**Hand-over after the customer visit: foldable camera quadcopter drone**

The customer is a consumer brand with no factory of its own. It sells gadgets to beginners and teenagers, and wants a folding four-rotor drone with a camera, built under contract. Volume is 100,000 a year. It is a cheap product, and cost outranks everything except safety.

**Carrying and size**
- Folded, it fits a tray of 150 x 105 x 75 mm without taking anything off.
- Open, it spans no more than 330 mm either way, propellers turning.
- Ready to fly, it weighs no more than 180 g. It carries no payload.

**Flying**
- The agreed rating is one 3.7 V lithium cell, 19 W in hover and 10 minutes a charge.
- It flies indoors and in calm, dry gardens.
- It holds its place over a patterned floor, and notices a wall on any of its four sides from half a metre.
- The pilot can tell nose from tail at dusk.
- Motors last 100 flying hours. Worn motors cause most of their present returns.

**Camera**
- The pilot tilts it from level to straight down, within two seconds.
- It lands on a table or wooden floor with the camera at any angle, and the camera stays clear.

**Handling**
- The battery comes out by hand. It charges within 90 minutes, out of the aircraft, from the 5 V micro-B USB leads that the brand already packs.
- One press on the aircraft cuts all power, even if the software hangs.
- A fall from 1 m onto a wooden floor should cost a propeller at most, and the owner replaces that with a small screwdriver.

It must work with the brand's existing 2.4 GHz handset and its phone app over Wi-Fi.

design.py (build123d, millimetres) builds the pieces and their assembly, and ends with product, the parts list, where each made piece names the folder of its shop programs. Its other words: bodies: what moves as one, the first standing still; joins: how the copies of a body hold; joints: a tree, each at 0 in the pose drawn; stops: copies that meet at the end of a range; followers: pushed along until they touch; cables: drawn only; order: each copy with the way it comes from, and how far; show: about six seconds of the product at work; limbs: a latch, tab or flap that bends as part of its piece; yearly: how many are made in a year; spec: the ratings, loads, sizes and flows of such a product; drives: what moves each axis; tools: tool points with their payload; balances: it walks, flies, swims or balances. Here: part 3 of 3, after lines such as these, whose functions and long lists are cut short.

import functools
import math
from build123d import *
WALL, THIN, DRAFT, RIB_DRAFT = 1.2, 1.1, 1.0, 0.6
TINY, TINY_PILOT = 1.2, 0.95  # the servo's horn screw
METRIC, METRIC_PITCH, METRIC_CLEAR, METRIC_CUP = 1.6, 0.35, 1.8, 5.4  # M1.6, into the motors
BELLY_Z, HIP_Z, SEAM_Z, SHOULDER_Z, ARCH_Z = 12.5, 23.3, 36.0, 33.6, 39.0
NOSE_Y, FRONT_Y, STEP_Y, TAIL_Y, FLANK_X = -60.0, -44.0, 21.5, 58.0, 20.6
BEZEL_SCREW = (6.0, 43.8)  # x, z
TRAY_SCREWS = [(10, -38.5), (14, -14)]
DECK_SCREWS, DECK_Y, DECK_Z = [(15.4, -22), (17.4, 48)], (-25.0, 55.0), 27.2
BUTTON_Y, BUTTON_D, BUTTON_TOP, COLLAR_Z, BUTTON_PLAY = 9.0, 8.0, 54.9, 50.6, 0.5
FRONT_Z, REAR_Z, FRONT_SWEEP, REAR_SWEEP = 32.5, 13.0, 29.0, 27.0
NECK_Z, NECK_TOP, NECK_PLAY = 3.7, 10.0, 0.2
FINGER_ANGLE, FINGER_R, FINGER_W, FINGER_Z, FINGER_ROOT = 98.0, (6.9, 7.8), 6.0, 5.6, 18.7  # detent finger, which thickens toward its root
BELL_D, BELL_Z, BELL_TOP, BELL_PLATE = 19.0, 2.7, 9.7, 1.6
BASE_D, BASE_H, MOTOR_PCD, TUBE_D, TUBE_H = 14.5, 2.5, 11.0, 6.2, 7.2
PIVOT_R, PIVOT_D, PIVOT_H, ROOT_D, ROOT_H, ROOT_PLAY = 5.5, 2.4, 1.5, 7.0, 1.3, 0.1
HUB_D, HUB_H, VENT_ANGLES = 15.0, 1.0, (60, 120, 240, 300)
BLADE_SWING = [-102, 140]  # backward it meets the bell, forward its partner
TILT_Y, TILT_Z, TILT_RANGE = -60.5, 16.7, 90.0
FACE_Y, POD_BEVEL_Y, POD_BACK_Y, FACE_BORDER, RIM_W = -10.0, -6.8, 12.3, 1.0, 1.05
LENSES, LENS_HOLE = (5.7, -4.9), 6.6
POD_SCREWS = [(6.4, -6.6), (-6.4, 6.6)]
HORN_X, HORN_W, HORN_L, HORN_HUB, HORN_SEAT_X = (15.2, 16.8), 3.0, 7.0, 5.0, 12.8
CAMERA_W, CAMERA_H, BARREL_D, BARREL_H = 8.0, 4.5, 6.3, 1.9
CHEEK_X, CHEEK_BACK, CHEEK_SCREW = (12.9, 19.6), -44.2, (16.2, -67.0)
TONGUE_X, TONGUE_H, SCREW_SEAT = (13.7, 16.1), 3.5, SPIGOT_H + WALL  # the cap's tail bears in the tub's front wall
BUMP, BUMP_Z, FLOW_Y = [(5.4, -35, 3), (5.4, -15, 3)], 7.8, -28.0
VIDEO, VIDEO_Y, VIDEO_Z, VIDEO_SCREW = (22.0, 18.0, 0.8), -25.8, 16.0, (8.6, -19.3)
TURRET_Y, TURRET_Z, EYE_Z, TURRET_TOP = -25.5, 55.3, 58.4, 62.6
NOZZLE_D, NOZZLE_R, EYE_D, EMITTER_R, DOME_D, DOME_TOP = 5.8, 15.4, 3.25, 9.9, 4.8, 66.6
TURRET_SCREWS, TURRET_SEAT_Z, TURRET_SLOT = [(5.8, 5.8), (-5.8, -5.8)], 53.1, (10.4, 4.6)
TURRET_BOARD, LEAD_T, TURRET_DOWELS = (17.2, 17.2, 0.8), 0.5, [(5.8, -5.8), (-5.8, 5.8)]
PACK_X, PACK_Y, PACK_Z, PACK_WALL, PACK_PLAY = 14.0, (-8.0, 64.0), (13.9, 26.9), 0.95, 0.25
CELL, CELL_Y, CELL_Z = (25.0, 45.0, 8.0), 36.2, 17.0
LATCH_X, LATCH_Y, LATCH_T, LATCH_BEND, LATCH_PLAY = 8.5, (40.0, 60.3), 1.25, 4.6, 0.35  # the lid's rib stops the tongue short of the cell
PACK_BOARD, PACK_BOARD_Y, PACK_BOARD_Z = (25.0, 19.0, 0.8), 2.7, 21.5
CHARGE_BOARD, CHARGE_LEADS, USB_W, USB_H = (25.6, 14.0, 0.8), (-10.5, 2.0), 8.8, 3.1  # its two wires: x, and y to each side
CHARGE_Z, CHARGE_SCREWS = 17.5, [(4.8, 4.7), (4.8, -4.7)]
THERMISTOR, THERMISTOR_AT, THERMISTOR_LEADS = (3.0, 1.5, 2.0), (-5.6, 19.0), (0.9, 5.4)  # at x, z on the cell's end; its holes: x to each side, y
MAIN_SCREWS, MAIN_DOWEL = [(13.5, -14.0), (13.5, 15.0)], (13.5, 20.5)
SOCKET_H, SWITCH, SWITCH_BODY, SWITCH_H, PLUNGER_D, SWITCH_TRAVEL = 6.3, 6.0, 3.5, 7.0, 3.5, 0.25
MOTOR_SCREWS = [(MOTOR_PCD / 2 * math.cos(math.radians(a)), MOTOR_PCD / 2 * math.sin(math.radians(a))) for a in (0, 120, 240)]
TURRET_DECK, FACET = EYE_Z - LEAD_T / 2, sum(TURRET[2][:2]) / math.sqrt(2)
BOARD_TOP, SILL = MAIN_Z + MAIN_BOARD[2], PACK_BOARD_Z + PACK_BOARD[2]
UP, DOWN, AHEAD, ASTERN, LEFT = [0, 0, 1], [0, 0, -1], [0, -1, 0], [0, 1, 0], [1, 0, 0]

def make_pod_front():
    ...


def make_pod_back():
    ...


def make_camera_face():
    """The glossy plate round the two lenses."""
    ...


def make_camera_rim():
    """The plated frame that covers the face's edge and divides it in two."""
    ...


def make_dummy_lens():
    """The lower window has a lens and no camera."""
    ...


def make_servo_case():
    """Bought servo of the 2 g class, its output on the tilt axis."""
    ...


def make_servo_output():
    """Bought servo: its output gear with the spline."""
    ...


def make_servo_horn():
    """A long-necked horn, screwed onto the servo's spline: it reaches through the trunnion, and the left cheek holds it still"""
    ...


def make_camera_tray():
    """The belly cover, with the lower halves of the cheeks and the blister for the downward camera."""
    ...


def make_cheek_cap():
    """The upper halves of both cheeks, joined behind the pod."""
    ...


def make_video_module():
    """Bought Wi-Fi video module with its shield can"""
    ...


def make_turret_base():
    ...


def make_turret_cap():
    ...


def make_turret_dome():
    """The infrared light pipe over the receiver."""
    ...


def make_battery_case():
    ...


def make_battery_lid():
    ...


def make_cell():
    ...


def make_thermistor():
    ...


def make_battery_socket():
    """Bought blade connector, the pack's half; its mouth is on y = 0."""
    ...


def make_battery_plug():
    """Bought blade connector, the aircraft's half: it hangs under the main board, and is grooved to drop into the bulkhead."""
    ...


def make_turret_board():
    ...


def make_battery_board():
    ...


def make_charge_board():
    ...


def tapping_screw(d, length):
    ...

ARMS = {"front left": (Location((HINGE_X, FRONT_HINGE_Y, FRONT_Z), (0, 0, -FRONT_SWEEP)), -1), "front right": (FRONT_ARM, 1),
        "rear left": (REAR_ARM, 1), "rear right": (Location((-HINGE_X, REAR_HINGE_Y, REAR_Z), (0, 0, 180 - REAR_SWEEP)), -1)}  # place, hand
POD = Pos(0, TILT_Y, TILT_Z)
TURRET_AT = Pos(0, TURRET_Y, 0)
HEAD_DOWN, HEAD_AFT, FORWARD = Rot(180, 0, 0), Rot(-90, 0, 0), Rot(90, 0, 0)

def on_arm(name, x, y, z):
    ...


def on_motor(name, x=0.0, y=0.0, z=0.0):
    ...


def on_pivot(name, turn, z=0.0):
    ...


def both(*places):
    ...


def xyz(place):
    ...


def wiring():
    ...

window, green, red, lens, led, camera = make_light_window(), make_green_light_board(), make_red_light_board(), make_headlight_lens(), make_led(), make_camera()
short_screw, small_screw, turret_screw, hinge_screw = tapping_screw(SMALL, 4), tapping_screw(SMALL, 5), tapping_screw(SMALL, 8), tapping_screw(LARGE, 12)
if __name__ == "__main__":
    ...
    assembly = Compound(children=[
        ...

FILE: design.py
        *[Pos(x, NOSE_Y + 1.4, z) * HEAD_AFT * small_screw for x, z in both(BEZEL_SCREW)],  # Bezel screw
        *[Pos(x, y, DECK_Z + WALL) * small_screw for x, y in both(*DECK_SCREWS)],  # Deck screw
        *[Pos(x, y, BOARD_TOP) * small_screw for x, y in both(*MAIN_SCREWS)],  # Board screw
        Location() * make_camera_tray(),  # Camera tray-1
        Location() * make_cheek_cap(),  # Cheek cap-1
        *[Pos(x, y, BELLY_Z - 1) * HEAD_DOWN * small_screw for x, y in both(*TRAY_SCREWS)],  # Tray screw
        *[Pos(x, y, TILT_Z + SCREW_SEAT) * small_screw for x, y in both(CHEEK_SCREW)],  # Cheek screw
        Pos(0, VIDEO_Y, VIDEO_Z) * make_video_module(),  # Video module-1
        *[Pos(x, y, VIDEO_Z + VIDEO[2]) * small_screw for x, y in both(VIDEO_SCREW)],  # Video screw
        Pos(0, FLOW_Y, BUMP_Z + BARREL_H) * HEAD_DOWN * camera,  # Flow camera-1
        POD * make_pod_front(),  # Pod front-1
        POD * make_pod_back(),  # Pod back-1
        POD * make_camera_face(),  # Camera face-1
        POD * make_camera_rim(),  # Camera rim-1
        POD * Pos(0, FACE_Y + 1.9 * THIN, LENSES[0]) * FORWARD * camera,  # Front camera-1
        POD * Pos(0, FACE_Y + 1.9 * THIN, LENSES[1]) * FORWARD * make_dummy_lens(),  # Dummy lens-1
        POD * make_servo_case(),  # Servo case-1
        POD * make_servo_output(),  # Servo output-1
        POD * make_servo_horn(),  # Servo horn-1
        POD * Pos(HORN_SEAT_X, 0, 0) * Rot(0, 90, 0) * tapping_screw(TINY, 4),  # Horn screw-1
        *[POD * Pos(x, SCREW_SEAT, z) * HEAD_AFT * small_screw for x, z in POD_SCREWS],  # Pod screw
        TURRET_AT * make_turret_base(),  # Turret base-1
        TURRET_AT * make_turret_cap(),  # Turret cap-1
        TURRET_AT * make_turret_dome(),  # Turret dome-1
        TURRET_AT * Pos(0, 0, TURRET_DECK - TURRET_BOARD[2]) * make_turret_board(),  # Turret board-1
        *[TURRET_AT * Rot(0, 0, turn) * Pos(0, -EMITTER_R, EYE_Z) * FORWARD * led for turn in range(0, 360, 90)],  # Infrared LED
        *[TURRET_AT * Pos(x, y, TURRET_SEAT_Z) * HEAD_DOWN * turret_screw for x, y in TURRET_SCREWS],  # Turret screw
        Location() * make_battery_case(),  # Battery case-1
        Location() * make_battery_lid(),  # Battery lid-1
        Pos(0, CELL_Y, CELL_Z) * make_cell(),  # Cell-1
        Pos(THERMISTOR_AT[0], CELL_Y - CELL[1] / 2, THERMISTOR_AT[1]) * make_thermistor(),  # Thermistor-1
        Pos(0, PACK_BOARD_Y, PACK_BOARD_Z) * make_battery_board(),  # Battery board-1
        Pos(0, PACK_BOARD_Y, CHARGE_Z) * make_charge_board(),  # Charge board-1
        *[Pos(x, PACK_BOARD_Y + y, CHARGE_Z + CHARGE_BOARD[2]) * short_screw for x, y in CHARGE_SCREWS],  # Charger screw
        Pos(0, PACK_Y[0], SILL) * make_battery_socket(),  # Battery socket-1
        Pos(0, PACK_Y[0], SILL) * make_battery_plug(),  # Battery plug-1
    ])


# ---------------------------------------------------------------- product

def made(material, finish, *names):
    return {name: {"folder": name.lower().replace(" ", "_"), "material": material, "finish": finish} for name in names}


def copies(piece, *numbers):
    return [f"{piece}-{n}" for n in numbers]


def tapped(x, y, z0, z1, male=False):
    return {"male": male, "d": METRIC, "pitch": METRIC_PITCH, "from": [x, y, z0], "to": [x, y, z1]}


BLACK, GREY = "#1c1b1d plastic", "#343235 plastic"
MOTOR_NAME = "brushless outrunner motor 1503 4000 KV 3.7 V 15 W"
SERVO_NAME = "micro servo 1.7 g 3.7 V 0.3 W, 250:1 with potentiometer"
SWITCH_NAME = "tactile switch 6 x 6 x 7 SMD 12 V 50 mA, 1.6 N"
CONNECTOR_NAME = "blade battery connector, six blades at 2.5 mm, three a pole, 30 A"

pieces = {
    **made("ABS", BLACK, "Tub", "Upper shell", "Deck", "Power button", "Battery case", "Battery lid"),
    **made("ABS", GREY, "Nose bezel", "Camera tray", "Cheek cap", "Pod front", "Pod back", "Turret base", "Turret cap"),
    **made("PC-ABS", GREY, "Front arm left", "Front arm right", "Rear arm left", "Rear arm right"),
    **made("ABS", GREY, "Front cover left", "Front cover right", "Rear cover left", "Rear cover right"),
    **made("PA6", BLACK, "Propeller hub", "Blade A", "Blade B"), **made("acetal (POM)", "white plastic", "Servo horn"),
    **made("PC", "#fafafa plastic", "Headlight lens"), **made("PC", "#2a1418 plastic", "Turret dome"), **made("PC", "#8a8890 plastic", "Dummy lens"),
    **made("acrylic", "#48464b plastic", "Camera face"), **made("ABS", "chrome", "Camera rim"),
    "Green window": {"folder": "light_window", "material": "PC", "finish": "#25d81c plastic"},
    "Red window": {"folder": "light_window", "material": "PC", "finish": "#e8161a plastic"},
    **made("FR4", "green plastic", "Main board", "Battery board", "Charge board", "Green light board", "Red light board"), **made("FR4", "black plastic", "Turret board"),
    "Motor base": {"bought": MOTOR_NAME, "material": "aluminium", "finish": "black paint", "grams": 1.1, "threads": [tapped(x, y, 0, BASE_H) for x, y in MOTOR_SCREWS]},
    "Motor stator": {"bought": MOTOR_NAME, "material": "copper", "finish": "copper", "grams": 2.9},
    "Motor bell": {"bought": MOTOR_NAME, "material": "steel", "finish": "chrome", "grams": 3.6, "threads": [tapped(x, 0, BELL_TOP, BELL_TOP - BELL_PLATE) for x in (PIVOT_R, -PIVOT_R)]},
    "Bearing outer ring": {"bought": MOTOR_NAME, "material": "steel", "finish": "steel", "grams": 0.1},
    "Bearing inner ring": {"bought": MOTOR_NAME, "material": "steel", "finish": "steel", "grams": 0.05},
    "Shaft clip": {"bought": MOTOR_NAME, "material": "steel", "finish": "blackened steel", "grams": 0.03},
    "Servo case": {"bought": SERVO_NAME, "material": "ABS", "finish": "blue plastic", "grams": 1.6},
    "Servo output": {"bought": SERVO_NAME, "material": "acetal (POM)", "finish": "white plastic", "grams": 0.1},
    "Front camera": {"bought": "camera module 720p 120 deg 3.3 V 0.2 W", "finish": "#6f6d75 plastic", "grams": 0.6},
    "Flow camera": {"bought": "optical-flow camera module VGA 3.3 V 0.1 W", "finish": "#6f6d75 plastic", "grams": 0.6},
    "Video module": {"bought": "Wi-Fi video module 2.4 GHz for two cameras 3.7 V 1 W", "finish": "steel", "grams": 2.8},
    "Cell": {"bought": "lithium-polymer pouch cell 802545 3.7 V 900 mAh 30C", "finish": "aluminium", "grams": 19},
    "Thermistor": {"bought": "NTC thermistor 100 k B4100, epoxy bead on wires", "finish": "black plastic", "grams": 0.05},
    "Battery socket": {"bought": CONNECTOR_NAME + " socket", "finish": "black plastic", "grams": 0.8},
    "Battery plug": {"bought": CONNECTOR_NAME + " plug", "finish": "black plastic", "grams": 1.8},
    "Power switch": {"bought": SWITCH_NAME, "finish": "steel", "grams": 0.25},
    "Switch plunger": {"bought": SWITCH_NAME, "finish": "black plastic", "grams": 0.07},
    "Arm socket": {"bought": "Hirose DF65-5P-1.7V socket with plug, 7 A a way on three ways", "finish": "black plastic", "grams": 0.2},
    **{f"Socket {n}": {"bought": f"JST SH socket BM0{n}B with plug", "finish": "white plastic", "grams": 0.04 * n} for n in (3, 4, 5, 7)},
    "Headlight LED": {"bought": "LED 3", "finish": "clear"},
    "Infrared LED": {"bought": "LED 3 mm 940 nm 1.3 V 0.07 W", "finish": "black plastic", "grams": 0.1},
    "Motor screw": {"bought": "ISO7045 M1.6x5", "finish": "blackened steel"},  # bought with a locking patch
    "Blade screw": {"bought": "propeller shoulder screw M1.6, shoulder 2.4 x 2.5, with locking patch", "material": "steel", "finish": "blackened steel", "grams": 0.15, "threads": [tapped(0, 0, -PIVOT_H - HUB_H, -PIVOT_H - HUB_H - BELL_PLATE, True)]},
    **{f"{name} screw": {"bought": "TAPPING 1.4x5", "finish": "zinc steel"} for name in ("Cover", "Nose", "Bezel", "Deck", "Board", "Tray", "Video", "Pod", "Cheek")},
    "Horn screw": {"bought": "TAPPING 1.2x4", "finish": "zinc steel"},
    "Charger screw": {"bought": "TAPPING 1.4x4", "finish": "zinc steel"},
    "Turret screw": {"bought": "TAPPING 1.4x8", "finish": "zinc steel"},
    "Hinge screw": {"bought": "TAPPING 1.7x12", "finish": "zinc steel"},
}

bodies = {"frame": ["Tub-1"],
          "pod": ["Pod front-1", "Pod back-1", "Camera face-1", "Camera rim-1", "Front camera-1", "Dummy lens-1", "Servo case-1", *copies("Pod screw", 1, 2)],
          "battery": ["Battery case-1", "Battery lid-1", "Cell-1", "Thermistor-1", "Battery board-1", "Charge board-1", *copies("Charger screw", 1, 2), "Battery socket-1"],
          "button": ["Power button-1", "Switch plunger-1"]}
# The battery's lid is welded ultrasonically; its energy director is not drawn
joins = [["Camera face-1", "Pod front-1", "glue"], ["Camera rim-1", "Camera face-1", "glue"], ["Dummy lens-1", "Pod front-1", "glue"], ["Front camera-1", "Pod front-1", "glue"],
         ["Flow camera-1", "Camera tray-1", "glue"], ["Turret dome-1", "Turret cap-1", "glue"],
         ["Battery lid-1", "Battery case-1", "weld"], ["Cell-1", "Battery case-1", "glue"], ["Thermistor-1", "Cell-1", "glue"], ["Servo case-1", "Pod front-1", "glue"], ["Power button-1", "Switch plunger-1", "press"], ["Battery socket-1", "Battery board-1", "solder"],
         *([part, "Main board-1", "solder"] for part in ("Battery plug-1", "Power switch-1", "Socket 3-1", "Socket 4-1", "Socket 5-1", "Socket 7-1", *copies("Arm socket", 1, 2, 3, 4))),
         *([part, "Turret board-1", "solder"] for part in ("Socket 7-2", *copies("Infrared LED", 1, 2, 3, 4))),
         *([f"Headlight lens-{n}", other, "glue"] for n in (1, 2) for other in ("Nose bezel-1", f"Headlight LED-{n}"))]
joints = [{"name": "camera tilt", "type": "hinge", "on": "frame", "moves": "pod", "at": xyz(POD), "axis": [1, 0, 0], "range": [0, TILT_RANGE]},
          {"name": "battery", "type": "slide", "on": "frame", "moves": "battery", "at": [0, TAIL_Y, sum(PACK_Z) / 2], "axis": ASTERN, "range": [0, TAIL_Y - PACK_Y[0] + 2], "comes_out": True,
           "after": {"battery latch": LATCH_BEND}, "holds_by": ["Battery case-1", "Tub-1"]},
          {"name": "power button", "type": "slide", "on": "frame", "moves": "button", "at": [0, BUTTON_Y, BOARD_TOP + 1], "axis": DOWN, "range": [0, SWITCH_TRAVEL]}]
limbs = [{"name": "battery latch", "of": "Battery case-1", "box": [[-LATCH_X - 0.4, LATCH_Y[0] + 0.2, BELLY_Z - 0.5], [LATCH_X + 0.4, LATCH_Y[1] + 0.4, PACK_Z[0] + LATCH_T + 0.3]],
          "at": [0, LATCH_Y[0], PACK_Z[0] + LATCH_T / 2], "axis": [1, 0, 0], "range": [0, LATCH_BEND]}]
drives = [{"joint": "camera tilt", "by": ["Servo output-1", "Servo case-1"], "rated": 0.005, "peak": 0.012, "speed": 60}]
stops = [{"joint": "power button", "at": at, "between": ["Switch plunger-1", "Power switch-1"]} for at in (0, SWITCH_TRAVEL)]
stops.append({"joint": "battery latch", "at": LATCH_BEND, "between": ["battery latch", "Battery lid-1"]})
followers, arm_groups, blade_steps, spin, stow, folds = [], [], [], {}, {}, {}

for n, (name, (place, hand)) in enumerate(ARMS.items(), 1):
    end, side = name.split()
    front, pair = end == "front", (2 * n - 1, 2 * n)
    link, cover = f"{end.title()} arm {side}-1", f"{end.title()} cover {side}-1"
    pane, light = (f"{'Green' if front else 'Red'} {part}-{(n - 1) % 2 + 1}" for part in ("window", "light board"))
    blades = copies("Blade A" if hand > 0 else "Blade B", *((1, 2) if front else (3, 4)))
    outer, inner, motor_screws = copies("Bearing outer ring", *pair), copies("Bearing inner ring", *pair), copies("Motor screw", 3 * n - 2, 3 * n - 1, 3 * n)
    fold, holder = 90 + (FRONT_SWEEP if front else REAR_SWEEP), "Upper shell-1" if front else "Tub-1"
    bodies |= {f"{name} arm": [link, cover, pane, light, f"Motor base-{n}", f"Motor stator-{n}", *outer, *motor_screws, f"Cover screw-{n}"],
               f"{name} rotor": [f"Motor bell-{n}", *inner, f"Shaft clip-{n}", f"Propeller hub-{n}", *copies("Blade screw", *pair)],
               **{f"{name} blade {k}": [blade] for k, blade in enumerate(blades, 1)}}
    joins += [[light, pane, "glue"], [f"Propeller hub-{n}", f"Motor bell-{n}", "glue"]]
    # the blades are laid along their arm before it folds, and the rear arms fold first; a hand turns the idle rotor for that
    stow[name] = {f"{name} rotor": 90, f"{name} blade 1": 84, f"{name} blade 2": -96}
    folds[f"{name} fold"] = fold
    first = {} if not front else {f"rear {side} rotor": 90, f"rear {side} blade 1": 84, f"rear {side} blade 2": -96, f"rear {side} fold": 90 + REAR_SWEEP}
    joints += [{"name": f"{name} fold", "type": "hinge", "on": "frame", "moves": f"{name} arm", "at": xyz(on_arm(name, 0, 0, NECK_Z + 3)), "axis": [0, 0, -hand], "range": [0, fold],
                "after": {**stow[name], **first}, "holds_by": ["Upper shell-1", link]},
               {"name": f"{name} rotor", "type": "hinge", "on": f"{name} arm", "moves": f"{name} rotor", "at": xyz(on_motor(name, z=TUBE_H / 2)), "axis": [0, 0, hand]},
               *({"name": f"{name} blade {k}", "type": "hinge", "on": f"{name} rotor", "moves": f"{name} blade {k}", "at": xyz(on_pivot(name, turn, PIVOT_H / 2)), "axis": [0, 0, hand], "range": BLADE_SWING, "holds_by": "load"}
                 for k, turn in ((1, 0), (2, 180)))]
    stops += [{"joint": f"{name} fold", "at": at, "between": [link, holder]} for at in (0, fold)]
    drives.append({"joint": f"{name} rotor", "by": [f"Motor stator-{n}", f"Motor bell-{n}"], "rated": 0.009, "peak": 0.014, "speed": 14800 * 6})
    spin[f"{name} rotor"] = 1440
    outward = Vector(FINGER_R[0], 0).rotate(Axis.Z, FINGER_ANGLE)
    tip, root = on_arm(name, outward.X, outward.Y, FINGER_Z).position, FINGER_ROOT - 1.6
    limbs.append({"name": f"{name} detent", "of": "Upper shell-1", "box": [[tip.X - 3.3, tip.Y - 3.3, tip.Z - 0.2], [tip.X + 3.3, tip.Y + 3.3, place.position.Z + root]],
                  "at": [tip.X, tip.Y, place.position.Z + root], "axis": list((tip - on_arm(name, 0, 0, FINGER_Z).position).normalized().cross(Vector(UP))), "range": [0, 5.5]})
    followers.append({"joint": f"{name} detent", "between": [f"{name} detent", link], "toward": -1})
    motor = [{"put": [f"Motor base-{n}", f"Motor stator-{n}", f"Motor bell-{n}", *outer, *inner, f"Shaft clip-{n}"], "from": UP, "travel": 15}]
    arm_groups += [{"group": f"{name} cover", "steps": [{"put": [cover]}, {"put": [pane], "from": UP, "travel": 10}, {"put": [light], "from": UP, "travel": 10}]},
                   {"group": f"{name} arm", "steps": [{"put": [link]}, *motor, {"put": [f"@{name} cover"], "from": DOWN, "travel": 45},
                                                      {"put": [*motor_screws, f"Cover screw-{n}"], "from": DOWN, "travel": 45}]}]
    blade_steps += [{"put": [f"Propeller hub-{n}"], "from": UP, "travel": 10}, {"put": blades, "from": UP, "travel": 10}, {"put": copies("Blade screw", *pair), "from": UP, "travel": 10}]


def put(way, travel, *names):
    return {"put": list(names), "from": way, "travel": travel}

order = [
    *arm_groups,
    {"group": "servo", "steps": [{"put": ["Servo case-1", "Servo output-1"]}, put(LEFT, 8, "Servo horn-1"), put(LEFT, 12, "Horn screw-1")]},
    {"group": "pod", "steps": [{"put": ["Pod front-1"]}, put(ASTERN, 15, "Front camera-1", "Dummy lens-1"), put(ASTERN, 15, "@servo"), put(ASTERN, 20, "Pod back-1"),
                               put(ASTERN, 20, *copies("Pod screw", 1, 2)), put(AHEAD, 5, "Camera face-1"), put(AHEAD, 5, "Camera rim-1")]},
    {"group": "camera unit", "steps": [{"put": ["Camera tray-1"]}, put(UP, 15, "Flow camera-1"), put(UP, 10, "Video module-1"), put(UP, 10, *copies("Video screw", 1, 2)), put(UP, 25, "@pod"),
                                       put(UP, 20, "Cheek cap-1"), put(UP, 20, *copies("Cheek screw", 1, 2))]},
    {"group": "nose", "steps": [{"put": ["Nose bezel-1"]}, put(AHEAD, 15, *copies("Headlight lens", 1, 2)), put(ASTERN, 10, *copies("Headlight LED", 1, 2))]},
    {"group": "main board", "steps": [{"put": ["Main board-1"]}, put(UP, 10, "Power switch-1", "Switch plunger-1"), put(UP, 10, "Socket 3-1", "Socket 4-1", "Socket 5-1", "Socket 7-1", *copies("Arm socket", 1, 2, 3, 4)),
                                      put(DOWN, 10, "Battery plug-1")]},
    {"group": "turret board", "steps": [{"put": ["Turret board-1"]}, put(DOWN, 10, "Socket 7-2"), put(UP, 10, *copies("Infrared LED", 1, 2, 3, 4))]},
    {"group": "turret cap", "steps": [{"put": ["Turret cap-1"]}, put(UP, 10, "Turret dome-1")]},
    {"group": "roof", "steps": [{"put": ["Upper shell-1"]}, put(UP, 10, "Turret base-1"), put(UP, 15, "@turret board"), put(UP, 10, "@turret cap"), put(DOWN, 40, *copies("Turret screw", 1, 2))]},
    {"group": "battery board", "steps": [{"put": ["Battery board-1"]}, put(UP, 10, "Battery socket-1")]},
    {"group": "battery", "steps": [{"put": ["Battery case-1"]}, put(UP, 15, "Cell-1", "Charge board-1"), put(UP, 15, *copies("Charger screw", 1, 2)), put(UP, 15, "Thermistor-1"),
                                   put(UP, 15, "@battery board"), put(UP, 15, "Battery lid-1")]},
    {"put": ["Tub-1"]},
    put(AHEAD, 15, "@nose"), put(ASTERN, 15, *copies("Bezel screw", 1, 2)),
    put(DOWN, 35, "@camera unit"), put(DOWN, 15, *copies("Tray screw", 1, 2, 3, 4)),
    put(UP, 25, "Deck-1"), put(UP, 25, *copies("Deck screw", 1, 2, 3, 4)),
    put(UP, 30, "@main board"), put(UP, 20, *copies("Board screw", 1, 2, 3, 4)), put(UP, 15, "Power button-1"),
    *(put(UP, 50, f"@{name} arm") for name in reversed(ARMS)),
    put(UP, 35, "@roof"), put(DOWN, 45, *copies("Hinge screw", 1, 2, 3, 4), *copies("Nose screw", 1, 2)),
    *blade_steps,
    put(ASTERN, 75, "@battery"),
]
stowed = {joint: value + 1440 * 2 * ("rotor" in joint) for moves in stow.values() for joint, value in moves.items()}

product = {
    "name": "Folding camera quadcopter",
    "yearly": 100000,
    "pieces": pieces, "bodies": bodies, "joins": joins, "joints": joints, "stops": stops, "limbs": limbs, "followers": followers, "drives": drives,
    "balances": True,
    "tools": [{"on": "Front camera-1", "at": [0, TILT_Y + FACE_Y, TILT_Z + LENSES[0]], "payload_kg": 0}],
    # Rails. Cell: 3.7 V, 900 mAh, 27 A. It gives 5.2 A in hover, 15 A flat out and 24 A at the four motors' peak, through the pack's protection board (trips from 30 A),
    #   the 30 A blade connector and the main board's power switch. Out of the aircraft it is charged with 0.9 A from USB, by the charge board and two wires
    #   to the protection board; the thermistor on the cell stops it when hot.
    #   3.3 V, 0.15 A, from the main board's regulator: flight controller, inertial sensor, barometer, radio, turret.
    # Each motor: its own sensorless controller and three half bridges (12 A) on the main board; three 22 AWG wires through the arm to its keyed 7 A plug. No brake and no encoder.
    #   A rotor lifts 38 g at 7,200 rpm, and 82 g at 10,500 rpm, 8 mN m and 3.6 A. The controller ramps the throttle to stay under the peak, 5.9 A, and lets go of a rotor that stalls.
    # Arm lights and headlights: cell voltage through resistors, switched by transistors; two thin wires each, the arm lights by the outer ways of the arm's plug, the headlights by the 4-pin socket at the nose.
    # Tilt servo: switched cell voltage, 0.1 A, and a pulse line; three wires through the right trunnion to the 3-pin socket. Its potentiometer is inside it.
    # Cameras: a lead each to the video module; that takes switched cell voltage, 0.3 A, and the serial line by the 5-pin socket, whose last way is empty. Turret: seven wires between the 7-pin sockets.
    # Stop: the power button's toggle chip opens the switch in the battery's minus lead, which cuts every load without the processor; the handset's stop command cuts the bridges in firmware.
    "cables": wiring(),
    "order": order,
    "show": [{"move": {"power button": SWITCH_TRAVEL}, "seconds": 0.1}, {"move": {"power button": 0}, "light": True, "seconds": 0.2},
             {"move": {**spin, "camera tilt": TILT_RANGE}, "seconds": 1.6, "steady": True},
             {"move": {**{joint: 2 * turn for joint, turn in spin.items()}, "camera tilt": 0}, "seconds": 1.6, "steady": True},
             {"move": stowed, "seconds": 0.7},
             {"move": {joint: angle for joint, angle in folds.items() if "rear" in joint}, "seconds": 1},
             {"move": {joint: angle for joint, angle in folds.items() if "front" in joint}, "seconds": 1}],
    "spec": {"grams": 153, "size": [295, None, 70], "volts": 3.7, "watts": 19, "run_hours": 0.17},
}
